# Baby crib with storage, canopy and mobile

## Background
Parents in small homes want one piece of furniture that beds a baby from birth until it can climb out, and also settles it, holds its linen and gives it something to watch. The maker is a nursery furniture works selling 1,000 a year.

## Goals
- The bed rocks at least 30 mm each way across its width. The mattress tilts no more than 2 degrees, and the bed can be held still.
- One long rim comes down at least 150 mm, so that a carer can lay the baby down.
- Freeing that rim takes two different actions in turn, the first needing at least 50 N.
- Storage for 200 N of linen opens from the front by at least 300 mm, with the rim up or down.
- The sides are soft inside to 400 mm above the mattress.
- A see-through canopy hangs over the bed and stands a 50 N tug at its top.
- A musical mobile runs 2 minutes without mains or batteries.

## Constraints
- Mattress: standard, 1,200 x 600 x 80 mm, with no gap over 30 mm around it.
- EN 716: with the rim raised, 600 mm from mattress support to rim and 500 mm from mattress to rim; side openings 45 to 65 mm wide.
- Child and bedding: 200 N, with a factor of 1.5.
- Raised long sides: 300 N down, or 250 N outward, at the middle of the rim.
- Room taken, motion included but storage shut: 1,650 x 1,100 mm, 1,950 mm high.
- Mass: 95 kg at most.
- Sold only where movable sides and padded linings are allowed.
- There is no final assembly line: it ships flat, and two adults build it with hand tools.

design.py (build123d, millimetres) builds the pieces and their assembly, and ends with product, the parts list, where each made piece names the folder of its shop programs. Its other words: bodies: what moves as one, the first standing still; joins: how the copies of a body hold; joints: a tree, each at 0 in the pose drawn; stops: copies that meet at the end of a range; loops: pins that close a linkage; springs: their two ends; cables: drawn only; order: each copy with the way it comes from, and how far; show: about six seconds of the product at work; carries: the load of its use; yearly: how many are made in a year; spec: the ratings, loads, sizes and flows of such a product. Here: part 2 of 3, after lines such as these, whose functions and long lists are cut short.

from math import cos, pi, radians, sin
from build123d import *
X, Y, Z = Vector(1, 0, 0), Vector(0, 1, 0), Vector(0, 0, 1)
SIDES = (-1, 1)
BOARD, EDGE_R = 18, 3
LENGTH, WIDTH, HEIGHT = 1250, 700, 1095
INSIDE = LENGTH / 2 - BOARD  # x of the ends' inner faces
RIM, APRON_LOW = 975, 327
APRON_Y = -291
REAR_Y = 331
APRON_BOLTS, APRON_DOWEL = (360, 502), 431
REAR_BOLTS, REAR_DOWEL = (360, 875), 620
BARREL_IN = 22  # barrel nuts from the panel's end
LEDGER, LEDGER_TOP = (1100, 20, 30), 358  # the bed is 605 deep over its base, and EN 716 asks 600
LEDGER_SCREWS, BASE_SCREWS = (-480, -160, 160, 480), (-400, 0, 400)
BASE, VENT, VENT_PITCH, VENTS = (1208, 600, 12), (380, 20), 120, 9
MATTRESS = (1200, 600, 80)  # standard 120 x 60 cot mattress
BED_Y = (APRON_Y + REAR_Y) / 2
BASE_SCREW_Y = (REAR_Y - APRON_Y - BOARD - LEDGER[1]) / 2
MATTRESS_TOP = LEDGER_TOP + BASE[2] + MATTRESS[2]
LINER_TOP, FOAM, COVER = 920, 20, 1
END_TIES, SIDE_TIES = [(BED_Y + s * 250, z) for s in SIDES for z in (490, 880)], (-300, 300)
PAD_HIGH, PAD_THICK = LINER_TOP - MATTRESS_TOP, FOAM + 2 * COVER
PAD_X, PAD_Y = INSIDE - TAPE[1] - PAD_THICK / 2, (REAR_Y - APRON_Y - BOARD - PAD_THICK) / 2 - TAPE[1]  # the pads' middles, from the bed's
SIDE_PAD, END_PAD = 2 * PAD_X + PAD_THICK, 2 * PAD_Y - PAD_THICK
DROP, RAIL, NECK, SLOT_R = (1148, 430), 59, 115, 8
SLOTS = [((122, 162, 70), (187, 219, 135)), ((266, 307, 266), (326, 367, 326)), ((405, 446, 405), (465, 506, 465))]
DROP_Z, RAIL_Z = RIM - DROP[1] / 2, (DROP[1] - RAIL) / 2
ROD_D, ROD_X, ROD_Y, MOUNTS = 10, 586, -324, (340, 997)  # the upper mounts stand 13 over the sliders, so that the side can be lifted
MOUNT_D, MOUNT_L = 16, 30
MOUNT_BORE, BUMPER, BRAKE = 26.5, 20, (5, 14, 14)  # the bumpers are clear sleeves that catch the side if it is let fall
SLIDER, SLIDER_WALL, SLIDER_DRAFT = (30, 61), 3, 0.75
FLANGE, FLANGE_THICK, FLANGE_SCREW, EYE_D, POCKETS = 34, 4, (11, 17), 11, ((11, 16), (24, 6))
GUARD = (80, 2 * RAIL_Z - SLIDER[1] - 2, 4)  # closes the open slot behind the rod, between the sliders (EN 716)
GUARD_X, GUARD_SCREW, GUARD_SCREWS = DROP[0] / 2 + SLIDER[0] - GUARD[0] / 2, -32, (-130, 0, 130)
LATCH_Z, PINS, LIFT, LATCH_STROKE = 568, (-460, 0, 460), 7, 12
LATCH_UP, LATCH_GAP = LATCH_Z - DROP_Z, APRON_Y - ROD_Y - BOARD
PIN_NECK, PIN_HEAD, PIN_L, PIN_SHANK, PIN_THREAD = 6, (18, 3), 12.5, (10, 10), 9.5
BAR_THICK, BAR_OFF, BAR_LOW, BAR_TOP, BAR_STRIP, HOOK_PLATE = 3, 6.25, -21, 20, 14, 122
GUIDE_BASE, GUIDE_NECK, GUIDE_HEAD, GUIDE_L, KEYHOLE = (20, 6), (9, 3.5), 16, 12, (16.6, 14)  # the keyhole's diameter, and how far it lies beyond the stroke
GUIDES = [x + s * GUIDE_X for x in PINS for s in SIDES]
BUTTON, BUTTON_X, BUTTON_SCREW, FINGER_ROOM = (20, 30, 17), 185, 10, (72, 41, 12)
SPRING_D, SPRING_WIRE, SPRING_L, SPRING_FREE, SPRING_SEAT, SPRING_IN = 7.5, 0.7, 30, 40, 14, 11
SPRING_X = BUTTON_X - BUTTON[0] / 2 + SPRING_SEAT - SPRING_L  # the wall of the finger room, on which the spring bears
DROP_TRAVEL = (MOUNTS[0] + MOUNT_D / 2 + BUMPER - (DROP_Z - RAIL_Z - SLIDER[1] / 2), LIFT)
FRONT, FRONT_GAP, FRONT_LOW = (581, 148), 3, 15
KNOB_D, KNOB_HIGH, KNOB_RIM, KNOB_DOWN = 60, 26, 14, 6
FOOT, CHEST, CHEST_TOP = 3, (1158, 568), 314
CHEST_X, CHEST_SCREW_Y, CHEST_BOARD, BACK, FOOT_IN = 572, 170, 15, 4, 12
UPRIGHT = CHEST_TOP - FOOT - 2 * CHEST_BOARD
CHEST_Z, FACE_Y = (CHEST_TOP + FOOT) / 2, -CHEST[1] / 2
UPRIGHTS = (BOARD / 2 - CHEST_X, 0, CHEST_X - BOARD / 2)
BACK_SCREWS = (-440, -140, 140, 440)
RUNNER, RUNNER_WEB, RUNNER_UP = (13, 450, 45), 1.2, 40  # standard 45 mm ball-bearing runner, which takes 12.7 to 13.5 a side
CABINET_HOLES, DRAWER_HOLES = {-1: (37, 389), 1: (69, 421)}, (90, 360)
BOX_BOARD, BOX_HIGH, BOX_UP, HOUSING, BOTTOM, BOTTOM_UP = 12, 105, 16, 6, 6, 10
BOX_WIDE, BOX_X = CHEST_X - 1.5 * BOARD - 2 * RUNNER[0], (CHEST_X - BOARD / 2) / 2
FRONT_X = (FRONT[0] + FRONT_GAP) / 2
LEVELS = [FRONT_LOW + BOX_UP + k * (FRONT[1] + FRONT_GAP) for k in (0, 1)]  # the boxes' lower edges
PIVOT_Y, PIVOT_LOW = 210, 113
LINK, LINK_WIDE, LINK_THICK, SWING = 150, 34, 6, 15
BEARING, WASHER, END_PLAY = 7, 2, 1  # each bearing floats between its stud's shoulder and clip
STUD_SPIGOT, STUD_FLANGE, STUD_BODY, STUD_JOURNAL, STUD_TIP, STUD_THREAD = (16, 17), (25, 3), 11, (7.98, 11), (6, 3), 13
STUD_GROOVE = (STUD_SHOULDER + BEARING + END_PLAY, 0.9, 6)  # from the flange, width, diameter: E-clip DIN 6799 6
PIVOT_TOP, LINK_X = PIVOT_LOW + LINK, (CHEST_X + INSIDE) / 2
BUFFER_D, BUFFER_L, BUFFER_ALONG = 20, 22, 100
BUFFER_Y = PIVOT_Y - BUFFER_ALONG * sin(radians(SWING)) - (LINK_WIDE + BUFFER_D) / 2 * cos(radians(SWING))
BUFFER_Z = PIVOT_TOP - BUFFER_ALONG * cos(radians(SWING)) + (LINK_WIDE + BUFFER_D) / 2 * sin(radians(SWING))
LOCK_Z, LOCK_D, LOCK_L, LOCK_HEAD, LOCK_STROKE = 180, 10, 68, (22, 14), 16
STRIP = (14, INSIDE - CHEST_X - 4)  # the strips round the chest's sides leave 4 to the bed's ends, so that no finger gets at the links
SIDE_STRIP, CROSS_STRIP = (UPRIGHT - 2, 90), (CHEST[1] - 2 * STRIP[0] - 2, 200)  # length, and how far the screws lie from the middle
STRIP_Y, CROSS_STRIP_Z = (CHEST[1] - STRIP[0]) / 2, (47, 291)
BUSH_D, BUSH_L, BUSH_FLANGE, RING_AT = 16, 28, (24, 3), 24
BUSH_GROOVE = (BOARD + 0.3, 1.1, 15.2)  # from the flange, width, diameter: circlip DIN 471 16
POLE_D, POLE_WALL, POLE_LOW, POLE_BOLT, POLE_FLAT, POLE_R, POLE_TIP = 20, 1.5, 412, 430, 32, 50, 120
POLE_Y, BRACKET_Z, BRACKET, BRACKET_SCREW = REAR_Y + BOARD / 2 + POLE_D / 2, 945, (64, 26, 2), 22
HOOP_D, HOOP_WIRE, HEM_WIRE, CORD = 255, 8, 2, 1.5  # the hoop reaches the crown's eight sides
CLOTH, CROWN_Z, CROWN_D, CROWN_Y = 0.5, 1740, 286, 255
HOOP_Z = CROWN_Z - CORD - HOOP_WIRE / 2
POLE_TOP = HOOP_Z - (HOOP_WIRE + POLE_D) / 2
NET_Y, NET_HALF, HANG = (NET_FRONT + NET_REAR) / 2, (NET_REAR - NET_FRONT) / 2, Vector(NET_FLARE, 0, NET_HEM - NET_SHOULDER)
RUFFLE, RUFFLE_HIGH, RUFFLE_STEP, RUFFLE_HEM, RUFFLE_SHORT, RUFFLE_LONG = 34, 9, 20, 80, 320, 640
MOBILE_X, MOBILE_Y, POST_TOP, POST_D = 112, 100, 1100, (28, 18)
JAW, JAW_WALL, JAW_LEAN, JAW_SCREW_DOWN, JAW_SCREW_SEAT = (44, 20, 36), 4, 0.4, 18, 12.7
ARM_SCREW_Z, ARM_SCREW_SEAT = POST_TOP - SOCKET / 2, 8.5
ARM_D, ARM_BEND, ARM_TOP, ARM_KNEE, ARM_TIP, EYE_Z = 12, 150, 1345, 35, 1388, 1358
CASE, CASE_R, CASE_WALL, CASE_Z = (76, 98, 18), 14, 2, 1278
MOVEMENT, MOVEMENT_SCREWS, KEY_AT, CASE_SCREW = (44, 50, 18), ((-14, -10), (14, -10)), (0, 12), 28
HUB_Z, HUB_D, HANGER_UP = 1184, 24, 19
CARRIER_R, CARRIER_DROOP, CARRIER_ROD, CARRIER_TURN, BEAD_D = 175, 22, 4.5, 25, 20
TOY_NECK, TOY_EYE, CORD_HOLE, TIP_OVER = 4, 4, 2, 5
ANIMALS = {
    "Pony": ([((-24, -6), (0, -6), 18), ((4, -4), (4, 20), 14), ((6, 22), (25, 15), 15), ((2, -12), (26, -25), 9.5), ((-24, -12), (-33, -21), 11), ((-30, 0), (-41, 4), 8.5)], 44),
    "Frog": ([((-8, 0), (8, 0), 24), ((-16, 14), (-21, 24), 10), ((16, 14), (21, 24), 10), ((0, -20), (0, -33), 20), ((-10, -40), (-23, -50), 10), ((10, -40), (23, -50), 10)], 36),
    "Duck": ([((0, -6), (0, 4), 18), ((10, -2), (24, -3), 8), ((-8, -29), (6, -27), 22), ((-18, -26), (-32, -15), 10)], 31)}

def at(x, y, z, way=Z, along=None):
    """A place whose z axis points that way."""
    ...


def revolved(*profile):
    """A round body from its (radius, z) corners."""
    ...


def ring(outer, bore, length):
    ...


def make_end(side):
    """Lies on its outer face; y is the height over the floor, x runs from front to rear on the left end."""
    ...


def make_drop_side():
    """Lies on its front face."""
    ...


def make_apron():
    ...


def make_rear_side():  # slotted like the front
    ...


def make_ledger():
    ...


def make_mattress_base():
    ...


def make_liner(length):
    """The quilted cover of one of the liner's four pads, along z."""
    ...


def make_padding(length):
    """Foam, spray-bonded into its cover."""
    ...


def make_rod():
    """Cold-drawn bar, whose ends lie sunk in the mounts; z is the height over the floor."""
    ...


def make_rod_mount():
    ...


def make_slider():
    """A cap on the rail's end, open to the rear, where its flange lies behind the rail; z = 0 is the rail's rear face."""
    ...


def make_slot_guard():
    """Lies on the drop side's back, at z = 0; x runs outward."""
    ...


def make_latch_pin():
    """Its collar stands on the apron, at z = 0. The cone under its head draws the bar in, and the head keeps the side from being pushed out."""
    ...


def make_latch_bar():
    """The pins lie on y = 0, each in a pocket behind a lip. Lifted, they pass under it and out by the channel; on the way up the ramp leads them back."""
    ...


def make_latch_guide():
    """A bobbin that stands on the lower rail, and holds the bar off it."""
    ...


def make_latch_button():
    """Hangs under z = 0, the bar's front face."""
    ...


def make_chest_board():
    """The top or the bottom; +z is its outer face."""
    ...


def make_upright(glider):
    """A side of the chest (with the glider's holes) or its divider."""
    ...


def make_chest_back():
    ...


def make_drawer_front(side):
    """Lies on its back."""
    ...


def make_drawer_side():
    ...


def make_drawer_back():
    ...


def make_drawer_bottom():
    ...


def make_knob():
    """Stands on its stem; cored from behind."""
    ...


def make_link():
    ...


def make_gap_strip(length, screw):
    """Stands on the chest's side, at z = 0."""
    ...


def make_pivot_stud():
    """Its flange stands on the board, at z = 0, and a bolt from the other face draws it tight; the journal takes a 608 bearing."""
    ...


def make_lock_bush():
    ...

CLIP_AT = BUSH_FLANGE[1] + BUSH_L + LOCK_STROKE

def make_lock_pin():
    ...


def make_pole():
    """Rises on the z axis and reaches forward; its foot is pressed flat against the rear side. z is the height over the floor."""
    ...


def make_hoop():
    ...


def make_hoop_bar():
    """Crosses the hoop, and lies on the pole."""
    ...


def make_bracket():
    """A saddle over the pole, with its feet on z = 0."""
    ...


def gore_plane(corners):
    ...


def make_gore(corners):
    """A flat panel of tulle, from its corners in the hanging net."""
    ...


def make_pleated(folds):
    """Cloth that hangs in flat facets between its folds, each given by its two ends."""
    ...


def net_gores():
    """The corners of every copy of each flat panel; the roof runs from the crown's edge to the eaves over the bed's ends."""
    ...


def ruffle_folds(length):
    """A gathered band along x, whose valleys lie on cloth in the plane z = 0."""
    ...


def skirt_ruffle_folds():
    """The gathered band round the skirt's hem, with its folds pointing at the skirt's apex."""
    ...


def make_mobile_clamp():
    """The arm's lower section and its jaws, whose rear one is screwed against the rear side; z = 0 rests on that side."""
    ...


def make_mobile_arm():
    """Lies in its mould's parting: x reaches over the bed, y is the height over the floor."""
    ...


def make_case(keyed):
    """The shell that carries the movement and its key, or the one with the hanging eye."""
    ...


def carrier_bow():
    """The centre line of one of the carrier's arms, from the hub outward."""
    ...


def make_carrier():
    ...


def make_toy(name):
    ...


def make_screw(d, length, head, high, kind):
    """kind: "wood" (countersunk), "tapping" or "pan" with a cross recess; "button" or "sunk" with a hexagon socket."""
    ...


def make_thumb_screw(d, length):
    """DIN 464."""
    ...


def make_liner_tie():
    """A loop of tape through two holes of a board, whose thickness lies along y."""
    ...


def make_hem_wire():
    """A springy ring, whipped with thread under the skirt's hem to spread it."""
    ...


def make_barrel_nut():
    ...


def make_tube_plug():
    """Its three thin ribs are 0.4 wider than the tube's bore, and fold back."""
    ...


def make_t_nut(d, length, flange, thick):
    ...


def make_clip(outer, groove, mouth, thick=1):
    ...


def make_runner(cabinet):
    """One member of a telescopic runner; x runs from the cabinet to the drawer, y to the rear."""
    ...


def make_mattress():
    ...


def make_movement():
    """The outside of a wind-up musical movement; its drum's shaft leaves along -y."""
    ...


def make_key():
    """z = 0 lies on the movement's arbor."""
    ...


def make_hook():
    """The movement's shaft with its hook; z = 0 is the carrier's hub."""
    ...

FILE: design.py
def make_bead(socket=False):
    """Drilled through along y; the socket takes the tip of one of the carrier's arms, to which the cord pins the bead."""
    with BuildPart() as part:
        Sphere(BEAD_D / 2)
        with Locations(at(0, 0, 0, Y)):
            Hole(CORD)
        if socket:
            with Locations(at(0, 0, -BEAD_D / 2, -Z)):
                Hole(CARRIER_ROD / 2 + 0.05, BEAD_D / 2 + TIP_OVER + 0.2)
    return part.part

# ---------------------------------------------------------------- places
def ruffle_on(a, b, c, start):
    """A ruffle's place on the outside of the facet a b c, so far along its edge a b."""
    along, out = (b - a).normalized(), (b - a).cross(c - a)
    return at(*(a + along * start), out if out.dot(a - Vector(0, NET_Y, RIM)) > 0 else -out, along)


GORES = net_gores()
DRAWERS = [(s, z) for z in LEVELS for s in SIDES]
RUNNERS = [(t, s * BOX_X + t * BOX_WIDE / 2, z + RUNNER_UP) for s, z in DRAWERS for t in SIDES]  # hand, x of the box's side, z
RUNNER_PLACES = [at(x + t * RUNNER[0], FACE_Y, z, -t * Z, -t * X) for t, x, z in RUNNERS]
FRONTS = [at(s * FRONT_X, FACE_Y, z - BOX_UP + FRONT[1] / 2, -Y, X) for s, z in DRAWERS]
PIVOTS = [(s, t * PIVOT_Y) for s in SIDES for t in SIDES]
BEARINGS = [at(s * (LINK_X - BEARING / 2), y, z, s * X) for z in (PIVOT_TOP, PIVOT_LOW) for s, y in PIVOTS]
STUDS = [at(s * x, y, z, way * s * X) for x, z, way in ((CHEST_X, PIVOT_TOP, 1), (INSIDE, PIVOT_LOW, -1)) for s, y in PIVOTS]
STUD_BOLTS = [place * at(0, 0, -BOARD, -Z) for place in STUDS]
BUFFERS = [at(s * (CHEST_X + WASHER), t * BUFFER_Y, BUFFER_Z, s * X) for s in SIDES for t in SIDES]
SIDE_STRIPS = [at(s * CHEST_X, t * STRIP_Y, CHEST_Z, s * X, Z) for s in SIDES for t in SIDES]
CROSS_STRIPS = [at(s * CHEST_X, 0, z, s * X, Y) for s in SIDES for z in CROSS_STRIP_Z]
BOLTS = [(s, y, z) for s in SIDES for y, heights in ((APRON_Y, APRON_BOLTS), (REAR_Y, REAR_BOLTS)) for z in heights]
MOUNT_BOLTS = [at(s * LENGTH / 2, ROD_Y, z, s * X) for s in SIDES for z in MOUNTS]
LEDGERS = [at(0, BED_Y + s * BASE_SCREW_Y, LEDGER_TOP - LEDGER[2] / 2, Z, -s * X) for s in SIDES]
SLIDERS = [at(s * DROP[0] / 2, ROD_Y + BOARD / 2, DROP_Z + t * RAIL_Z, -Y, s * X) for s in SIDES for t in SIDES]
GUARDS = [at(s * GUARD_X, ROD_Y + BOARD / 2, DROP_Z, Y, s * X) for s in SIDES]
LATCH = at(0, ROD_Y + BOARD / 2, LATCH_Z, Y, -X)  # on the lower rail's back
SPRING_AT = LATCH * at(SPRING_X, 0, BAR_OFF - SPRING_IN, X)
SIDE_PADS = [at(0, BED_Y + s * PAD_Y, LINER_TOP - PAD_HIGH / 2, X, Z) for s in SIDES]
END_PADS = [at(s * PAD_X, BED_Y, LINER_TOP - PAD_HIGH / 2, Y, Z) for s in SIDES]
LINER_TIES = [at(s * (INSIDE + BOARD / 2), y, z, Z, Y) for s in SIDES for y, z in END_TIES] + [Pos(x, y, LATCH_Z) for y in (APRON_Y, REAR_Y) for x in SIDE_TIES]
LOCK = at(LENGTH / 2 + BUSH_FLANGE[1], 0, LOCK_Z, X, Z)
BRACKET_AT, POLE_FOOT = at(0, REAR_Y + BOARD / 2, BRACKET_Z, Y, X), at(0, REAR_Y + BOARD / 2 + 2 * POLE_WALL, POLE_BOLT, Y)
CLAMP, MUSIC = Pos(MOBILE_X, REAR_Y, RIM), at(MOBILE_X, MOBILE_Y, CASE_Z, -X, -Y)
HUB = Pos(MOBILE_X, MOBILE_Y, HUB_Z) * Rot(0, 0, CARRIER_TURN)
ARMS = [HUB * Rot(0, 0, 90 * k) for k in range(4)]
TIPS = [arm * at(*carrier_bow() @ 1, carrier_bow() % 1, Y) for arm in ARMS]
# each animal: its shape, the place that it hangs from, the height of its origin and the way it is turned
TOYS = {"Pony": ("Pony", HUB, 1108, -20), "Bear": ("Frog", TIPS[0], 965, -20), "Chick": ("Duck", TIPS[1], 968, CARRIER_TURN),
        "Duck": ("Duck", TIPS[2], 992, CARRIER_TURN - 90), "Frog": ("Frog", TIPS[3], 1000, -20)}
TOY_AT = {name: Pos(on.position.X, on.position.Y, z) * Rot(0, 0, turn) * Rot(90, 0, 0) for name, (_, on, z, turn) in TOYS.items()}
CORD_BEADS = {toy: (name, Vector(TOY_AT[toy].position.X, TOY_AT[toy].position.Y, z)) for toy, name, z in (("Frog", "Yellow cord bead", 1118), ("Bear", "Purple cord bead", 1112))}

if __name__ == "__main__":
    chest_board, chest_side, left_front, right_front = make_chest_board(), make_upright(True), make_drawer_front(-1), make_drawer_front(1)
    drawer_side, drawer_back, drawer_bottom, knob = make_drawer_side(), make_drawer_back(), make_drawer_bottom(), make_knob()
    link, ledger, rod, rod_mount, slider, latch_pin = make_link(), make_ledger(), make_rod(), make_rod_mount(), make_slider(), make_latch_pin()
    latch_guide, pivot_stud, liner_tie = make_latch_guide(), make_pivot_stud(), make_liner_tie()
    liner, end_liner, padding, end_padding = make_liner(SIDE_PAD), make_liner(END_PAD), make_padding(SIDE_PAD), make_padding(END_PAD)
    hem_ruffle, short_ruffle, long_ruffle = [make_pleated(ruffle_folds(length)) for length in (RUFFLE_HEM, RUFFLE_SHORT, RUFFLE_LONG)]
    frog, duck, tip_bead, cord_bead = make_toy("Frog"), make_toy("Duck"), make_bead(socket=True), make_bead()
    cabinet_member, drawer_member, barrel_nut = make_runner(True), make_runner(False), make_barrel_nut()
    chest_screw, wood_screw = make_screw(5, 50, 10, 0, "wood"), make_screw(4, 35, 8, 0, "wood")
    guide_screw, button_screw, pin_screw = make_screw(4, 25, 8, 0, "wood"), make_screw(3.5, 16, 7, 0, "wood"), make_screw(5, 16, 11.2, 0, "sunk")
    long_screw, short_screw, knob_screw = make_screw(3.5, 16, 6.6, 2.9, "tapping"), make_screw(3.5, 9.5, 6.6, 2.9, "tapping"), make_screw(4.2, 32, 8, 3.5, "tapping")
    case_screw, movement_screw = make_screw(2.9, 13, 5.5, 2.4, "tapping"), make_screw(3, 8, 5.6, 2.4, "pan")
    frame_bolt, mount_bolt, slider_screw = make_screw(6, 50, 10.5, 3.3, "button"), make_screw(5, 45, 9.5, 2.75, "button"), make_screw(3.5, 19, 6.6, 2.9, "tapping")
    pivot_bolt, stop_bolt = make_screw(8, 16, 14, 4.4, "button"), make_screw(8, 40, 14, 4.4, "button")
    inner_ring, outer_ring, t_nut = ring(12.5, 8, BEARING), ring(22, 13.1, BEARING), make_t_nut(8, 11, 22, 1.5)

    stop_spacer, pivot_clip = ring(12, 8.2, BUFFER_L), make_clip(12, STUD_GROOVE[2], 5.3, 0.7)
    wide_washer, frame_washer, mount_washer = ring(24, 8.4, WASHER), ring(18, 6.4, 1.6), ring(15, 5.3, 1.2)
    pivot_lock_washer, frame_lock_washer, mount_lock_washer = ring(14.8, 8.1, WASHER), ring(11.8, 6.1, 1.6), ring(9.2, 5.1, 1.2)
    buffer, bumper, brake = ring(BUFFER_D, 11.4, BUFFER_L), ring(MOUNT_D, ROD_D - 0.2, BUMPER), Box(*BRAKE, align=(Align.MIN, Align.CENTER, Align.MIN))
    foot, dowel, spring = revolved((0, -FOOT), (8.4, -FOOT), (10, 0), (0, 0)), Cylinder(4, 30), ring(SPRING_D, SPRING_D - 2 * SPRING_WIRE, SPRING_L)
    tie = Torus((HOOP_WIRE + CORD) / 2 + 0.01, CORD / 2)
    slot_guard, side_strip, cross_strip, strip_screw = make_slot_guard(), make_gap_strip(*SIDE_STRIP), make_gap_strip(*CROSS_STRIP), make_screw(4, 45, 8, 0, "wood")
    gores = {name: [gore_plane(corners).location * make_gore(copies[0]) for corners in copies] for name, copies in GORES.items()}
    back = GORES["Net back"][0]
    assembly = Compound(children=[
        *[at(0, 0, CHEST_Z + s * (UPRIGHT + CHEST_BOARD) / 2, s * Z, s * X) * chest_board for s in SIDES],  # Chest board
        *[Pos(x, 0, CHEST_Z) * chest_side for x in UPRIGHTS[::2]],  # Chest side
        Pos(0, 0, CHEST_Z) * make_upright(False),  # Divider-1
        Pos(0, BACK / 2 - FACE_Y, CHEST_Z) * make_chest_back(),  # Chest back-1
        *[at(x, t * CHEST_SCREW_Y, z, s * Z) * chest_screw for s, z in zip(SIDES, (FOOT, CHEST_TOP)) for x in UPRIGHTS for t in SIDES],  # Chest screw
        *[at(x, BACK - FACE_Y, CHEST_Z + s * (UPRIGHT + CHEST_BOARD) / 2, Y) * wood_screw for x in BACK_SCREWS for s in SIDES],  # Back screw
        *[Pos(x, t * (FACE_Y + FOOT_IN), FOOT) * foot for x in UPRIGHTS for t in SIDES],  # Foot
        *[place * cabinet_member for place in RUNNER_PLACES],  # Runner rail
        *[place * drawer_member for place in RUNNER_PLACES],  # Runner slide
        *[at(x + t * (RUNNER[0] - RUNNER_WEB), FACE_Y + y, z, -t * X) * long_screw for t, x, z in RUNNERS for y in CABINET_HOLES[t]],  # Rail screw
        *[at(x + t * RUNNER_WEB, FACE_Y + y, z, t * X) * short_screw for t, x, z in RUNNERS for y in DRAWER_HOLES],  # Slide screw
        FRONTS[0] * left_front,  # Light left front-1
        FRONTS[1] * right_front,  # Dark right front-1
        FRONTS[2] * left_front,  # Dark left front-1
        FRONTS[3] * right_front,  # Light right front-1
        *[at(x, FACE_Y + RUNNER[1] / 2, z - RUNNER_UP, -t * X, -t * Y) * drawer_side for t, x, z in RUNNERS],  # Drawer side
        *[at(s * BOX_X, FACE_Y + RUNNER[1] + BOX_BOARD, z, -Y, X) * drawer_back for s, z in DRAWERS],  # Drawer back
        *[Pos(s * BOX_X, FACE_Y + RUNNER[1] / 2, z + BOTTOM_UP + BOTTOM / 2 - 0.1) * drawer_bottom for s, z in DRAWERS],  # Drawer bottom
        *[place * Pos(0, -KNOB_DOWN, BOARD) * knob for place in FRONTS],  # Knob
        *[place * at(0, -KNOB_DOWN, 0, -Z) * knob_screw for place in FRONTS],  # Knob screw
        *[place * buffer for place in BUFFERS],  # Buffer
        *[place * stop_spacer for place in BUFFERS],  # Stop spacer
        *[place * Pos(0, 0, -WASHER) * wide_washer for place in BUFFERS],  # Stop washer
        *[place * Pos(0, 0, BUFFER_L) * stop_bolt for place in BUFFERS],  # Stop bolt
        *[place * at(0, 0, -WASHER - BOARD, -Z) * t_nut for place in BUFFERS],  # Stop nut
        *[place * side_strip for place in SIDE_STRIPS],  # Side strip
        *[place * Pos(t * SIDE_STRIP[1], 0, STRIP[1]) * strip_screw for place in SIDE_STRIPS for t in SIDES],  # Side strip screw
        *[place * cross_strip for place in CROSS_STRIPS],  # Cross strip
        *[place * Pos(t * CROSS_STRIP[1], 0, STRIP[1]) * strip_screw for place in CROSS_STRIPS for t in SIDES],  # Cross strip screw
        *[at(s * (LINK_X - LINK_THICK / 2), y, PIVOT_LOW + LINK / 2, s * X, Z) * link for s, y in PIVOTS],  # Link
        *[place * outer_ring for place in BEARINGS],  # Bearing outer ring
        *[place * inner_ring for place in BEARINGS],  # Bearing inner ring
        *[place * pivot_stud for place in STUDS],  # Pivot stud
        *[place * Pos(0, 0, STUD_GROOVE[0]) * pivot_clip for place in STUDS],  # Pivot clip
        *[place * wide_washer for place in STUD_BOLTS],  # Pivot washer
        *[place * Pos(0, 0, WASHER) * pivot_lock_washer for place in STUD_BOLTS],  # Pivot lock washer
        *[place * Pos(0, 0, 2 * WASHER) * pivot_bolt for place in STUD_BOLTS[:4]],  # Upper pivot bolt
        *[place * Pos(0, 0, 2 * WASHER) * pivot_bolt for place in STUD_BOLTS[4:]],  # Lower pivot bolt

        at(-LENGTH / 2, 0, 0, X, Y) * make_end(-1),  # Left end-1
        at(LENGTH / 2, 0, 0, -X, -Y) * make_end(1),  # Right end-1
        at(0, APRON_Y - BOARD / 2, 0, Y, -X) * make_apron(),  # Apron-1
        at(0, REAR_Y + BOARD / 2, 0, -Y, X) * make_rear_side(),  # Rear side-1
        *[at(s * (LENGTH / 2 + 3.2), y, z, s * X) * frame_bolt for s, y, z in BOLTS],  # Frame bolt
        *[at(s * (LENGTH / 2 + 1.6), y, z, s * X) * frame_lock_washer for s, y, z in BOLTS],  # Frame lock washer
        *[at(s * LENGTH / 2, y, z, s * X) * frame_washer for s, y, z in BOLTS],  # Frame washer
        *[at(s * (INSIDE - BARREL_IN), y, z, Y, X) * barrel_nut for s, y, z in BOLTS],  # Barrel nut
        *[at(s * (INSIDE - 3.5), y, z, X) * dowel for s in SIDES for y, z in ((APRON_Y, APRON_DOWEL), (REAR_Y, REAR_DOWEL))],  # Dowel
        *[place * ledger for place in LEDGERS],  # Ledger
        *[place * at(x, LEDGER[1] / 2, 0, Y) * wood_screw for place in LEDGERS for x in LEDGER_SCREWS],  # Ledger screw
        Pos(0, BED_Y, LEDGER_TOP) * make_mattress_base(),  # Mattress base-1
        *[place * Pos(x, 0, LEDGER[2] / 2 + BASE[2]) * wood_screw for place in LEDGERS for x in BASE_SCREWS],  # Base screw
        Pos(0, BED_Y, MATTRESS_TOP - MATTRESS[2] / 2) * make_mattress(),  # Mattress-1
        *[place * liner for place in SIDE_PADS],  # Liner
        *[place * padding for place in SIDE_PADS],  # Padding
        *[place * end_liner for place in END_PADS],  # End liner
        *[place * end_padding for place in END_PADS],  # End padding
        *[place * liner_tie for place in LINER_TIES],  # Liner tie
        LOCK * Pos(0, 0, -BUSH_FLANGE[1]) * make_lock_bush(),  # Lock bush-1
        LOCK * Pos(0, 0, -BUSH_FLANGE[1] - BUSH_GROOVE[0] - 1) * make_clip(19.6, BUSH_GROOVE[2], 3),  # Bush clip-1
        LOCK * make_lock_pin(),  # Lock pin-1
        LOCK * Pos(0, 0, -RING_AT) * Torus(4.5, 0.75),  # Friction ring-1
        LOCK * Pos(0, 0, -CLIP_AT - 1) * make_clip(16, 8, 7),  # Lock clip-1
        at(0, ROD_Y - BOARD / 2, DROP_Z, Y, -X) * make_drop_side(),  # Drop side-1
        *[place * slider for place in SLIDERS],  # Slider
        *[place * at(-FLANGE_SCREW[0], t * FLANGE_SCREW[1], -FLANGE_THICK, -Z) * slider_screw for place in SLIDERS for t in SIDES],  # Slider screw
        *[place * Pos(SLIDER_WALL, 0, -FLANGE_THICK) * Rot(0, SLIDER_DRAFT, 0) * Pos(0, 0, 5) * brake for place in SLIDERS[::2]],  # Brake pad
        *[place * slot_guard for place in GUARDS],  # Slot guard
        *[place * Pos(GUARD_SCREW, z, GUARD[2]) * slider_screw for place in GUARDS for z in GUARD_SCREWS],  # Guard screw
        *[Pos(s * ROD_X, ROD_Y, 0) * rod for s in SIDES],  # Rod
        *[at(s * INSIDE, ROD_Y, z, -s * X, Z) * rod_mount for s in SIDES for z in MOUNTS],  # Rod mount
        *[Pos(s * ROD_X, ROD_Y, MOUNTS[0] + MOUNT_D / 2) * bumper for s in SIDES],  # Bumper
        *[place * mount_washer for place in MOUNT_BOLTS],  # Mount washer
        *[place * Pos(0, 0, 1.2) * mount_lock_washer for place in MOUNT_BOLTS],  # Mount lock washer
        *[place * Pos(0, 0, 2.4) * mount_bolt for place in MOUNT_BOLTS],  # Mount bolt
        *[LATCH * at(x, 0, LATCH_GAP, -Z) * latch_pin for x in PINS],  # Latch pin
        *[LATCH * Pos(x, 0, LATCH_GAP + BOARD - 0.3) * pin_screw for x in PINS],  # Pin screw
        LATCH * Pos(0, 0, BAR_OFF) * make_latch_bar(),  # Latch bar-1
        *[LATCH * Pos(x, 0) * latch_guide for x in GUIDES],  # Latch guide
        *[LATCH * Pos(x, 0, GUIDE_L) * guide_screw for x in GUIDES],  # Guide screw
        LATCH * Pos(BUTTON_X, 0, BAR_OFF) * make_latch_button(),  # Latch button-1
        *[LATCH * Pos(BUTTON_X, s * BUTTON_SCREW, BAR_OFF + BAR_THICK - 0.1) * button_screw for s in SIDES],  # Button screw
        SPRING_AT * spring,  # Latch spring-1
        Pos(0, POLE_Y, 0) * make_pole(),  # Pole-1
        at(0, POLE_TIP, POLE_TOP, -Y) * make_tube_plug(),  # Tube plug-1
        Pos(0, CROWN_Y, HOOP_Z) * make_hoop(),  # Hoop-1
        at(0, CROWN_Y, HOOP_Z, X) * make_hoop_bar(),  # Hoop bar-1
        *[Pos(0, CROWN_Y, HOOP_Z) * Rot(0, 0, 45 + 90 * k) * at(HOOP_D / 2, 0, 0, Y) * tie for k in range(4)],  # Tie
        BRACKET_AT * make_bracket(),  # Bracket-1
        *[BRACKET_AT * Pos(s * BRACKET_SCREW, 0, BRACKET[2]) * long_screw for s in SIDES],  # Bracket screw
        POLE_FOOT * ring(16, 8.4, 1.6),  # Pole washer-1
        POLE_FOOT * Pos(0, 0, 1.6) * make_screw(8, 20, 14, 4.4, "button"),  # Pole bolt-1
        POLE_FOOT * at(0, 0, -2 * POLE_WALL - BOARD, -Z) * t_nut,  # Pole nut-1
        *gores["Net crown"],  # Net crown
        *gores["Front gore"],  # Front gore
        *gores["Front gusset"],  # Front gusset
        *gores["Corner gore"],  # Corner gore
        *gores["Side gore"],  # Side gore
        *gores["Rear gore"],  # Rear gore
        *gores["Rear gusset"],  # Rear gusset
        *gores["Net back"],  # Net back
        *gores["Front skirt"],  # Front skirt
        *gores["Corner skirt"],  # Corner skirt
        *gores["Side skirt"],  # Side skirt
        *gores["Rear skirt"],  # Rear skirt
        *gores["Net curtain"],  # Net curtain
        *gores["Front curtain"],  # Front curtain
        Pos(0, 0, 0) * make_hem_wire(),  # Hem wire-1
        Pos(0, 0, 0) * make_pleated(skirt_ruffle_folds()),  # Skirt ruffle-1
        *[ruffle_on(a, b, c, 60) * short_ruffle for a, b, c, _ in GORES["Front skirt"]],  # Short ruffle
        *[ruffle_on(b, c, d, 8) * short_ruffle for _, b, c, d in GORES["Front gore"]],  # Short ruffle
        *[Pos(s * RUFFLE / 4, 0) * ruffle_on(*corners, 0) * short_ruffle for s, corners in zip(SIDES, GORES["Front curtain"])],  # Short ruffle
        *[ruffle_on(a, b, c, 40) * long_ruffle for a, b, c, _ in GORES["Front gore"]],  # Long ruffle
        *[Pos(s * RUFFLE / 4, 0) * ruffle_on(*corners, RUFFLE_SHORT + 1) * long_ruffle for s, corners in zip(SIDES, GORES["Front curtain"])],  # Long ruffle
        *[ruffle_on(b, a, c, 5) * long_ruffle for a, b, c, *_ in GORES["Net curtain"]],  # Long ruffle
        *[ruffle_on(*back[2:5], back[2].X + start) * long_ruffle for start in (-RUFFLE_LONG - 1, 1)],  # Long ruffle
        *[ruffle_on(b, c, a, 0.75 * RUFFLE + 1) * hem_ruffle for a, b, c in GORES["Front curtain"]],  # Hem ruffle
        CLAMP * make_mobile_clamp(),  # Mobile clamp-1
        CLAMP * at(0, JAW_SCREW_SEAT, -JAW_SCREW_DOWN, Y) * make_thumb_screw(6, 20),  # Clamp screw-1
        CLAMP * at(0, -BOARD / 2, -JAW_SCREW_DOWN, -Y) * make_t_nut(6, 9, 19, 1.3),  # Clamp nut-1
        at(MOBILE_X, REAR_Y, 0, -X, -Y) * make_mobile_arm(),  # Mobile arm-1
        at(MOBILE_X, REAR_Y + ARM_SCREW_SEAT, ARM_SCREW_Z, Y) * case_screw,  # Arm screw-1
        at(MOBILE_X, MOBILE_Y, EYE_Z - 13, Y) * Torus(11, 0.75),  # Split ring-1
        MUSIC * make_case(True),  # Key shell-1
        MUSIC * Rot(0, 180, 0) * make_case(False),  # Eye shell-1
        *[MUSIC * Pos(s * CASE_SCREW, 0, 2.5) * case_screw for s in SIDES],  # Case screw
        MUSIC * make_movement(),  # Movement-1
        *[MUSIC * Pos(x, y, MOVEMENT[2] / 2 + 2.5) * movement_screw for x, y in MOVEMENT_SCREWS],  # Movement screw
        MUSIC * Pos(*KEY_AT, MOVEMENT[2] / 2 - 8) * ring(5, 3, 8.5),  # Winding arbor-1
        MUSIC * Pos(*KEY_AT, MOVEMENT[2] / 2 + 0.5) * make_key(),  # Winding key-1

        HUB * make_hook(),  # Movement shaft-1
        HUB * make_carrier(),  # Carrier-1
        *[place * tip_bead for place in TIPS[::2]],  # Purple tip bead
        *[place * tip_bead for place in TIPS[1::2]],  # Yellow tip bead
        Pos(CORD_BEADS["Frog"][1]) * cord_bead,  # Yellow cord bead-1
        Pos(CORD_BEADS["Bear"][1]) * cord_bead,  # Purple cord bead-1
        TOY_AT["Pony"] * make_toy("Pony"),  # Pony-1
        TOY_AT["Frog"] * frog,  # Frog-1
        TOY_AT["Bear"] * frog,  # Bear-1
        TOY_AT["Duck"] * duck,  # Duck-1
        TOY_AT["Chick"] * duck,  # Chick-1
    ])


# ---------------------------------------------------------------- product
def some(name, *numbers):
    return [f"{name}-{n}" for n in numbers]


def every(name, count):
    return some(name, *range(1, count + 1))


def made(material, finish, *names, **words):
    return {name: {"folder": name.lower().replace(" ", "_"), "material": material, "finish": finish, **words} for name in names}


def thread(male, d, pitch, start, end):
    return [{"male": male, "d": d, "pitch": pitch, "from": start, "to": end}]


def put(copies, way=Z, travel=60, **words):
    return {"put": [copies] if isinstance(copies, str) else copies, "from": way, "travel": travel, **words}


def halves(name, count):
    """The copies on the left and on the right, each with the way outward."""
    return zip((-X, X), (every(name, count)[:count // 2], every(name, count)[count // 2:]))


WHITE, DARK, LIGHT, GREEN, TULLE = "white paint", "#0b7f26 paint", "#7cbb63 paint", "#6fbf2c fabric", "white clear"
FRONT_NAMES = ["Light left front", "Dark right front", "Dark left front", "Light right front"]
RUNNER_NAME, MOVEMENT_NAME = "telescopic ball-bearing drawer runner 450 x 45, with end stop, hold-shut detent and release lever", "wind-up musical movement, 18 notes, 3 minutes, with output shaft and hook"
pieces = {
    **made("MDF", WHITE, "Apron", "Rear side", "Drop side", "Chest back", "Drawer bottom"),
    **made("light MDF", WHITE, "Left end", "Right end", "Chest board", "Chest side", "Divider", "Drawer side", "Drawer back"),
    **{name: {"folder": name.split()[1] + "_front", "material": "light MDF", "finish": DARK if "Dark" in name else LIGHT} for name in FRONT_NAMES},
    **made("beech", "beech", "Ledger", "Side strip", "Cross strip"), **made("plywood", "plywood", "Mattress base"), **made("plywood", WHITE, "Slot guard"),
    **made("ABS", "white plastic", "Knob"), **made("PA6-GF30", "white plastic", "Slider"), **made("acetal (POM)", "white plastic", "Rod mount", "Lock bush", "Latch guide", "Latch button"),
    **made("steel C45", "chrome", "Rod", threads=[t for z in MOUNTS for t in thread(False, 5, 0.8, [-5, 0, z], [5, 0, z])]),
    **made("free-cutting steel 11SMnPb30", "nickel", "Latch pin", threads=thread(False, 5, 0.8, [0, 0, -PIN_SHANK[1]], [0, 0, PIN_THREAD - PIN_SHANK[1]])),
    **made("free-cutting steel 11SMnPb30", "zinc steel", "Pivot stud", threads=thread(False, 8, 1.25, [0, 0, -STUD_SPIGOT[1]], [0, 0, STUD_THREAD - STUD_SPIGOT[1]])),
    **made("free-cutting steel 11SMnPb30", "nickel", "Lock pin"), **made("stainless spring steel 301", "stainless steel", "Latch spring"),
    **made("mild steel S235", "zinc steel", "Link", "Latch bar"), **made("steel DC01", "zinc steel", "Bracket"),
    **made("structural steel S355", "light grey paint", "Pole"), **made("mild steel S235", "light grey paint", "Hoop", "Hoop bar"),
    **made("fabric", "#a9c84a fabric", "Liner", "End liner"), **made("foam", "white foam", "Padding", "End padding"),
    **made("fabric", TULLE, *GORES),
    **made("fabric", GREEN, "Skirt ruffle", "Hem ruffle", "Short ruffle", "Long ruffle"),
    **made("ABS", "#63b524 plastic", "Mobile clamp", "Mobile arm"), **made("ABS", "#d9bf1e plastic", "Key shell", "Eye shell"), **made("ABS", "#f03c18 plastic", "Carrier"),
    **{name: {"folder": TOYS[name][0].lower(), "material": "HDPE", "finish": colour + " plastic"} for name, colour in
       {"Pony": "#e4e4d8", "Frog": "#6fc424", "Bear": "#f7a8d8", "Duck": "#d9cc38", "Chick": "#fa6a2c"}.items()},
    **{name: {"bought": size} for size, names in {
        "WOOD 5x50": ["Chest screw"], "WOOD 4x35": ["Back screw", "Ledger screw", "Base screw"], "TAPPING 3.5x16": ["Rail screw", "Bracket screw"], "TAPPING 3.5x19": ["Slider screw", "Guard screw"],
        "TAPPING 3.5x9.5": ["Slide screw"], "TAPPING 4.2x32": ["Knob screw"], "TAPPING 2.9x13": ["Case screw", "Arm screw"], "ISO7045 M3x8": ["Movement screw"],
        "ISO7380 M6x50": ["Frame bolt"], "ISO7380 M5x45": ["Mount bolt"], "ISO7380 M8x16": ["Upper pivot bolt", "Lower pivot bolt"],
        "ISO10642 M5x16": ["Pin screw"], "WOOD 4x25": ["Guide screw"], "WOOD 4x45": ["Side strip screw", "Cross strip screw"], "WOOD 3.5x16": ["Button screw"],
        "ISO7380 M8x40": ["Stop bolt"], "ISO7380 M8x20": ["Pole bolt"], "ISO7089 M8": ["Pole washer"], "DIN6799 6": ["Pivot clip"], "FOOT 20x3": ["Foot"],
        "BEARING 608": ["Bearing outer ring", "Bearing inner ring"], "ORING 7.5x1.5": ["Friction ring"], "DIN6799 8": ["Lock clip"]}.items() for name in names},
    **{name: {"bought": RUNNER_NAME, "material": "steel", "finish": "zinc steel", "grams": 220} for name in ("Runner rail", "Runner slide")},
    **{name: {"bought": size, "material": "steel", "finish": "zinc steel"} for size, names in {
        "washer DIN 9021 M8": ["Pivot washer", "Stop washer"], "washer DIN 9021 M6": ["Frame washer"], "washer DIN 9021 M5": ["Mount washer"],
        "spring lock washer DIN 127 M6": ["Frame lock washer"], "spring lock washer DIN 127 M5": ["Mount lock washer"], "circlip DIN 471 16 x 1": ["Bush clip"],
        "spring lock washer DIN 127 M8": ["Pivot lock washer"], f"steel spacer 8.2 x 12 x {BUFFER_L}": ["Stop spacer"]}.items() for name in names},
    **{name: {"bought": f"pronged T-nut M{d} x {length}", "material": "steel", "finish": "zinc steel", "threads": thread(False, d, pitch, [0, 0, -length], [0, 0, 1.3])}
       for name, d, pitch, length in (("Stop nut", 8, 1.25, 11), ("Pole nut", 8, 1.25, 11), ("Clamp nut", 6, 1, 9))},
    "Barrel nut": {"bought": "barrel nut M6, 10 x 12", "material": "steel", "finish": "zinc steel", "threads": thread(False, 6, 1, [-5, 0, 0], [5, 0, 0])},
    "Dowel": {"bought": "beech dowel 8 x 30", "material": "beech", "finish": "beech"},
    "Buffer": {"bought": "rubber sleeve 20 x 22, for a 12 mm pin", "material": "rubber", "finish": "black rubber"},
    "Bumper": {"bought": f"polyurethane buffer sleeve 16 x {BUMPER}, 80 Shore A, for a 10 mm rod", "material": "TPU", "finish": "clear"},
    "Brake pad": {"bought": "self-adhesive hard felt pad 14 x 14 x 5", "material": "felt", "finish": "white fabric"},
    "Clamp screw": {"bought": "knurled thumb screw DIN 464 M6x20", "material": "steel", "finish": "nickel", "threads": thread(True, 6, 1, [0, 0, 0], [0, 0, -20])},
    "Mattress": {"bought": "covered foam cot mattress 1200 x 600 x 80", "material": "foam", "finish": "white fabric", "grams": 2200},
    "Tube plug": {"bought": "ribbed plug for 20 x 1.5 tube", "material": "LDPE", "finish": "white plastic", "flexible": True},
    "Tie": {"bought": "cotton twine 1.5 mm", "material": "fabric", "finish": "white fabric", "flexible": True},
    "Liner tie": {"bought": "cotton tape 6 x 1", "material": "fabric", "finish": "white fabric", "flexible": True},
    "Hem wire": {"bought": "spring steel boning wire 2 mm, joined to a ring", "material": "spring steel", "finish": "white plastic", "flexible": True},
    "Split ring": {"bought": "split ring 24 x 1.5", "material": "steel", "finish": "nickel"},
    "Movement": {"bought": MOVEMENT_NAME, "material": "zinc", "finish": "zinc steel", "grams": 45,
                 "threads": [t for x, y in MOVEMENT_SCREWS for t in thread(False, 3, 0.5, [x, y, MOVEMENT[2] / 2], [x, y, MOVEMENT[2] / 2 - 7])]},
    "Movement shaft": {"bought": MOVEMENT_NAME, "material": "steel", "finish": "#f03c18 plastic", "grams": 4},
    "Winding arbor": {"bought": MOVEMENT_NAME, "material": "steel", "finish": "zinc steel", "grams": 1, "threads": thread(False, 3, 0.5, [0, 0, 8.5], [0, 0, 0])},

    "Winding key": {"bought": "winding key M3 for a musical movement", "material": "brass", "finish": "brass", "grams": 4, "threads": thread(True, 3, 0.5, [0, 0, 0], [0, 0, -6])},
    **{f"{name} {kind} bead": {"bought": f"plastic bead 20, {hole}", "material": "PS", "finish": colour + " plastic"}
       for name, colour in (("Purple", "#b0488c"), ("Yellow", "#c4bc28")) for kind, hole in (("tip", "T-drilled"), ("cord", "drilled through"))},
}

bodies = {"chest": ["Chest board-1"]}
joins = [[foot, "Chest board-1", "glue"] for foot in every("Foot", 6)]
joints, order = [], [{"put": ["Chest board-1"]}]

order += [put(["Chest side-1", "Divider-1", "Chest side-2"]), put(every("Chest screw", 6), -Z), put(every("Foot", 6), -Z)]
for k, (t, _, _) in enumerate(RUNNERS, 1):
    order += [put(f"Runner rail-{k}", -t * X, 20), put(some("Rail screw", 2 * k - 1, 2 * k), -t * X, 20)]
order += [put(copies, -way, 20) for way, copies in halves("Stop nut", 4)] + [put(copies, way) for way, copies in halves("Pivot stud", 4)]
order += [put(copies, -way, 30) for name in ("Pivot washer", "Pivot lock washer", "Upper pivot bolt") for way, copies in halves(name, 4)]
order += [put("Chest board-2"), put(some("Chest screw", *range(7, 13))), put("Chest back-1", Y), put(every("Back screw", 8), Y)]
order += [put(copies, way) for name in ("Stop washer", "Stop spacer", "Buffer", "Stop bolt") for way, copies in halves(name, 4)]
for k, (s, y) in enumerate(PIVOTS, 1):
    bodies[f"link {k}"] = [f"Link-{k}", *some("Bearing outer ring", k, k + 4)]
    joins += [[copy, f"Link-{k}", "glue"] for copy in some("Bearing outer ring", k, k + 4)] + [[f"Buffer-{k}", f"Stop spacer-{k}", "press"]]
    joints.append({"name": f"link {k}" if k > 1 else "glide", "type": "hinge", "on": "chest", "moves": f"link {k}", "at": [s * LINK_X, y, PIVOT_TOP], "axis": X,
                   "range": [-SWING, SWING], **({"after": {"lock": LOCK_STROKE}} if k == 1 else {})})
    bearings = [put([f"Bearing outer ring-{n}", f"Bearing inner ring-{n}"], s * X, 10) for n in (k, k + 4)]
    upper_clip, lower_clip = [put(f"Pivot clip-{n}", -(STUDS[n - 1].x_axis.direction), 20) for n in (k, k + 4)]
    order += [{"group": f"link {k}", "steps": [{"put": [f"Link-{k}"]}, *bearings, put(f"Pivot stud-{k + 4}", s * X), lower_clip]}, put(f"@link {k}", s * X), upper_clip]

order += [put(copies, way) for name, count in (("Side strip", 4), ("Side strip screw", 8), ("Cross strip", 4), ("Cross strip screw", 8)) for way, copies in halves(name, count)]

# the bed; the lower studs are clipped into the links on the bench, and each end is pushed onto its two and bolted from outside
for k, (name, way) in enumerate((("Apron", Y), ("Rear side", -Y)), 1):
    order += [{"group": name, "steps": [{"put": [f"{name}-1"]}, put(f"Ledger-{k}", way), put(some("Ledger screw", *range(4 * k - 3, 4 * k + 1)), way),
                                        put(some("Barrel nut", 2 * k - 1, 2 * k, 2 * k + 3, 2 * k + 4), way, 20), put(f"Dowel-{k}", -X), put(f"Dowel-{k + 2}", X),
                                        *[put(["Pole nut-1", "Clamp nut-1"], way, 20)] * (k == 2)]}]
order += [{"group": "lock", "steps": [{"put": ["Lock pin-1"]}, put("Friction ring-1", -X)]},
          {"group": "Right end", "steps": [{"put": ["Right end-1"]}, put("Lock bush-1", X), {"put": ["Bush clip-1"], "in_place": "opened"}, put("@lock", X, 80), put("Lock clip-1", -Z, 20)]}]
for k, (end, way) in enumerate((("Left end-1", -X), ("@Right end", X))):
    studs, bolts = (2 * k + 5, 2 * k + 6), range(4 * k + 1, 4 * k + 5)
    order += [put(end, way, 80), *[put(some(name, *studs), way) for name in ("Pivot washer", "Pivot lock washer")], put(some("Lower pivot bolt", 2 * k + 1, 2 * k + 2), way)]
    order += [put("@Apron", X), put("@Rear side", X)] * (k == 0) + [put(some(name, *bolts), way) for name in ("Frame washer", "Frame lock washer", "Frame bolt")]
order += [put("Mattress base-1", Z, 750), put(every("Base screw", 6))]

# the drop side; the felt pads in its lower sliders press on the rods and slow its fall, and the latch's pins carry it while its mounts are bolted
order += [{"group": "latch", "steps": [{"put": ["Latch bar-1"]}, put("Latch button-1", -Y), put(every("Button screw", 2), Y), put("Latch spring-1", X),
                                       {"put": every("Latch pin", 3), "path": [-Z * LIFT, -X * LATCH_STROKE, Z * 60]},
                                       *[{"put": some("Latch guide", k, k + 2, k + 4), "path": [X * run, -Y * 20]} for k, run in ((1, KEYHOLE[1]), (2, -KEYHOLE[1] - LATCH_STROKE))]]}]
steps = [{"put": ["Drop side-1"]}, put("@latch", Y), put(every("Guide screw", 6), Y)]
for k, way in enumerate((-X, X), 1):
    steps += [put(some("Slider", 2 * k - 1, 2 * k), way), put(some("Slider screw", *range(4 * k - 3, 4 * k + 1)), Y), put(f"Slot guard-{k}", Y), put(some("Guard screw", *range(3 * k - 2, 3 * k + 1)), Y),
              put(f"Brake pad-{k}", Y), put(f"Rod-{k}", Z, 680),
              put(f"Bumper-{k}", -Z), put(f"Rod mount-{2 * k - 1}", -Z), put(f"Rod mount-{2 * k}")]
    joins += [[f"Brake pad-{k}", f"Slider-{2 * k - 1}", "glue"], [f"Bumper-{k}", f"Rod-{k}", "press"]]
order += [{"group": "drop side", "steps": steps}, put("@drop side", -Y), put(every("Pin screw", 3), Y),
          *[put(copies, way) for name in ("Mount washer", "Mount lock washer", "Mount bolt") for way, copies in halves(name, 4)]]

# the drawers, which run out to the stops inside their runners
for k, (name, (s, z)) in enumerate(zip(FRONT_NAMES, DRAWERS), 1):
    front, sides, slides = f"{name}-1", some("Drawer side", 2 * k - 1, 2 * k), some("Runner slide", 2 * k - 1, 2 * k)
    screws = some("Slide screw", *range(4 * k - 3, 4 * k + 1))
    bodies[f"drawer {k}"] = [front, *sides, *slides, *screws, *[f"{part}-{k}" for part in ("Drawer back", "Drawer bottom", "Knob", "Knob screw")]]
    joins += [[side, other, "glue"] for side in sides for other in (front, f"Drawer back-{k}", f"Drawer bottom-{k}")]
    joints.append({"name": f"drawer {k}", "type": "slide", "on": "chest", "moves": f"drawer {k}", "at": [s * BOX_X, FACE_Y, z + RUNNER_UP], "axis": -Y, "range": [0, RUNNER[1]], "comes_out": True})
    order += [{"group": f"drawer {k}", "steps": [{"put": [front]}, put(f"Knob-{k}", -Y), put(f"Knob screw-{k}", Y), put(sides, Y), put(f"Drawer bottom-{k}", Y, 480), put(f"Drawer back-{k}", Y),
                                                 put(slides[0], -X), put(screws[:2], -X), put(slides[1], X), put(screws[2:], X)]}, put(f"@drawer {k}", -Y, 480)]

# the bedding, the mobile and the canopy
TIP_BEADS = ["Purple tip bead-1", "Yellow tip bead-1", "Purple tip bead-2", "Yellow tip bead-2"]
HANGING = [f"{name}-1" for name in (*TOYS, "Yellow cord bead", "Purple cord bead")]
ROOF = ("Front gore", "Front gusset", "Corner gore", "Side gore", "Rear gore", "Rear gusset")
SKIRT = ("Front skirt", "Corner skirt", "Side skirt", "Rear skirt")
SEAMS = [*[(copy, "Net crown-1") for name, copies in GORES.items() if CROWN_Z == copies[0][0].Z == copies[0][-1].Z for copy in every(name, len(copies))],
         *[pair for new, old in (("Corner gore", "Side gore"), ("Rear gore", "Side gore"), ("Net curtain", "Side gore"), ("Front curtain", "Net curtain"), ("Hem ruffle", "Front curtain"))
           for pair in zip(every(new, 2), every(old, 2))], ("Skirt ruffle-1", "Rear skirt-3"),
         *zip(every("Short ruffle", 6), every("Front skirt", 2) + every("Front gore", 2) + every("Front curtain", 2)),
         *zip(every("Long ruffle", 8), every("Front gore", 2) + every("Front curtain", 2) + every("Net curtain", 2) + ["Net back-1"] * 2)]
PANELS = [[*[f"{name}-{k}" for name in names], last] for names, last in ((ROOF, "Net back-1"), (SKIRT, "Rear skirt-3")) for k in (1, 2)]  # as they follow each other round the net
PADS = [*zip(every("Liner", 2), every("Padding", 2), [X] * 2), *zip(every("End liner", 2), every("End padding", 2), [Y] * 2)]
TIED = [("End liner-1", "Left end-1")] * 4 + [("End liner-2", "Right end-1")] * 4 + [("Liner-1", "Apron-1")] * 2 + [("Liner-2", "Rear side-1")] * 2
joins += [["Mattress-1", "Mattress base-1", "rests"], *[[cover, foam, "glue"] for cover, foam, _ in PADS], *[[a, b, "sew"] for a in every("Liner", 2) for b in every("End liner", 2)],
          *[[tie, other, how] for tie, pair in zip(every("Liner tie", 12), TIED) for other, how in zip(pair, ("sew", "tie"))],
          ["Hoop-1", "Pole-1", "weld"], ["Hoop bar-1", "Hoop-1", "weld"], ["Hoop bar-1", "Pole-1", "weld"], ["Tube plug-1", "Pole-1", "press"],
          *[[tie, other, how] for tie in every("Tie", 4) for other, how in (("Hoop-1", "tie"), ("Net crown-1", "sew"))], *[[a, b, "sew"] for a, b in SEAMS],
          *[[a, b, "sew"] for panels in PANELS for a, b in zip(panels, panels[1:]) if (a, b) not in SEAMS and (b, a) not in SEAMS],
          *[[f"Net curtain-{k}", copy, "sew"] for k in (1, 2) for copy in (f"Corner gore-{k}", f"Rear gore-{k}", "Net back-1")],
          *[[band, copy, how] for band, how in (("Skirt ruffle-1", "sew"), ("Hem wire-1", "tie")) for copy in every("Corner skirt", 2)],
          ["Split ring-1", "Mobile arm-1", "linked"], ["Split ring-1", "Eye shell-1", "linked"], ["Carrier-1", "Movement shaft-1", "linked"],
          *[[bead, "Carrier-1", "glue"] for bead in TIP_BEADS]]
order += [put("Mattress-1", Z, 750), *[{"group": cover, "steps": [{"put": [cover]}, put(foam, way, 1250)]} for cover, foam, way in PADS],
          *[put(f"@{cover}", Z, 650) for cover, _, _ in PADS], {"put": every("Liner tie", 12), "in_place": "tied"},
          {"group": "music", "steps": [{"put": ["Key shell-1"]}, put(["Movement-1", "Movement shaft-1", "Winding arbor-1"], X), put(every("Movement screw", 2), -X), put("Winding key-1", -X),
                                       put("Eye shell-1", X), put(every("Case screw", 2), -X)]},
          {"group": "mobile", "steps": [{"put": ["Mobile clamp-1"]}, put("Mobile arm-1"), put("Arm screw-1", Y), {"put": ["Split ring-1"], "in_place": "opened"},
                                        put("@music", -Z), put("Carrier-1", -Z), *[put(bead, tip.z_axis.direction, 20) for bead, tip in zip(TIP_BEADS, TIPS)]]},
          put("@mobile", Z, 200), put("Clamp screw-1", Y),
          # once the mobile is clamped, beads and animals come in over the drop side and are tied on their cords
          {"put": HANGING[5:], "path": [-Z * 100, -Y * 700]}, {"put": HANGING[:5], "path": [-Y * 150, Z * 100, -Y * 700]},
          {"group": "pole", "steps": [{"put": ["Pole-1"]}, put("Hoop-1"), put("Hoop bar-1"), put("Tube plug-1", -Y)]}, put("@pole", Y, 300),
          put("Pole washer-1", Y), put("Pole bolt-1", Y), put("Bracket-1", Y), put(every("Bracket screw", 2), Y),
          {"group": "net", "steps": [{"put": ["Net crown-1"]}, *[{"put": [copy], "in_place": "tied"} for copy in [copy for copy, _ in SEAMS] + ["Hem wire-1"]]]}, put("@net", Z, 1700),
          {"put": every("Tie", 4), "in_place": "tied"}]

bodies |= {
    "bed": [f"{name}-1" for name in ("Left end", "Right end", "Apron", "Rear side", "Mattress base", "Mattress", "Lock bush", "Pole", "Hoop", "Net crown", "Mobile clamp", "Clamp screw",
                                     "Clamp nut", "Mobile arm", "Arm screw", "Split ring", "Key shell", "Eye shell", "Movement", "Bush clip", "Bracket", "Pole washer", "Pole bolt", "Pole nut",
                                     "Tube plug", "Hoop bar", "Hem wire")]
    + [copy for count, names in {2: ("Ledger", "Liner", "End liner", "Padding", "End padding", "Rod", "Bumper", "Bracket screw", "Case screw", "Movement screw"),
                                 3: ("Latch pin", "Pin screw"), 6: ("Base screw",), 12: ("Liner tie",),
                                 4: ("Lower pivot bolt", "Dowel", "Rod mount", "Mount bolt", "Mount washer", "Mount lock washer", "Tie"),
                                 8: ("Frame bolt", "Frame washer", "Frame lock washer", "Barrel nut", "Ledger screw")}.items() for name in names for copy in every(name, count)]
    + [copy for name in ("Bearing inner ring", "Pivot stud", "Pivot clip", "Pivot washer", "Pivot lock washer") for copy in some(name, 5, 6, 7, 8)] + [copy for copy, _ in SEAMS],
    "lock": ["Lock pin-1", "Friction ring-1", "Lock clip-1"],
    "drop side": ["Drop side-1", *every("Slider", 4), *every("Slider screw", 8), *every("Slot guard", 2), *every("Guard screw", 6), *every("Brake pad", 2), *every("Latch guide", 6), *every("Guide screw", 6), "Latch spring-1"],
    "latch": ["Latch bar-1", "Latch button-1", *every("Button screw", 2)],
    "key": ["Winding arbor-1", "Winding key-1"], "mobile": ["Movement shaft-1", "Carrier-1", *TIP_BEADS], **{copy[:-2]: [copy] for copy in HANGING}}
joints += [
    {"name": "bed", "type": "hinge", "on": "link 1", "moves": "bed", "at": [-LINK_X, -PIVOT_Y, PIVOT_LOW], "axis": X, "range": [-SWING, SWING]},
    {"name": "lock", "type": "slide", "on": "bed", "moves": "lock", "at": LOCK.position, "axis": X, "range": [0, LOCK_STROKE], "holds_by": ["Friction ring-1", "Lock bush-1"]},
    {"name": "drop", "type": "slide", "on": "bed", "moves": "drop side", "at": [0, ROD_Y, DROP_Z], "axis": Z, "range": DROP_TRAVEL,
     "after": {"latch": LATCH_STROKE}, "holds_by": ["Latch bar-1", "Latch pin-2"]},
    {"name": "latch", "type": "slide", "on": "drop side", "moves": "latch", "at": LATCH.position, "axis": X, "range": [0, LATCH_STROKE], "after": {"drop": LIFT}},
    # inside the movement, the key winds the spring that turns the mobile
    {"name": "wind", "type": "hinge", "on": "bed", "moves": "key", "at": (MUSIC * Pos(*KEY_AT, MOVEMENT[2] / 2)).position, "axis": X},
    {"name": "mobile", "type": "hinge", "on": "bed", "moves": "mobile", "at": HUB.position, "axis": Z},
    *[{"name": name, "type": "ball", "on": "mobile", "moves": name, "at": on.position, "axis": Z, "slack": True} for name, (_, on, _, _) in TOYS.items()],
    *[{"name": bead, "type": "hinge", "on": "mobile", "moves": bead, "at": point, "axis": Z, "slack": True} for bead, point in CORD_BEADS.values()]]
# each cord passes through the carrier and is knotted over it, under its bead and through the toy's neck
cables = [{"d": CORD, "finish": "white fabric", "through": [["mobile", on.position + Z * BEAD_D / 2, -Z], *([[*CORD_BEADS[name], -Z]] if name in CORD_BEADS else []),
                                                            [name, (TOY_AT[name] * Pos(0, ANIMALS[shape][1] - TOY_EYE, 0)).position, -Z]]} for name, (shape, on, _, _) in TOYS.items()]
# the ribbons on the long pads' upper edges: the front corners to the upper rod mounts, the middle to the drop side, the back round the rear side's top rail
RIBBON = {"d": 4, "finish": "white fabric"}
cables += [{**RIBBON, "through": [["bed", [s * PAD_X, BED_Y - PAD_Y, LINER_TOP], Z], ["bed", [s * (INSIDE - 8), ROD_Y, MOUNTS[1] + MOUNT_D / 2 + 2], -Y],
                                  ["bed", [s * (INSIDE - 8), ROD_Y - MOUNT_D, RIM - 70], -Z]]} for s in SIDES]

for s, body, y, x in [(-1, "drop side", ROD_Y, 0), *[(1, "bed", REAR_Y, t * (inner[0] + outer[0]) / 2) for t in SIDES for inner, outer in SLOTS[1:]]]:
    loop = ((-13, -4, Z), (-6, 4, s * Y), (6, 4, s * Y), (13, -4, -Z), (13, 4 - RAIL, -Z), (6, -4 - RAIL, -s * Y))
    cables += [{**RIBBON, "through": [["bed", [x, BED_Y + s * PAD_Y, LINER_TOP], Z], *[[body, [x, y + s * out, RIM + up], way] for out, up, way in loop]]}]
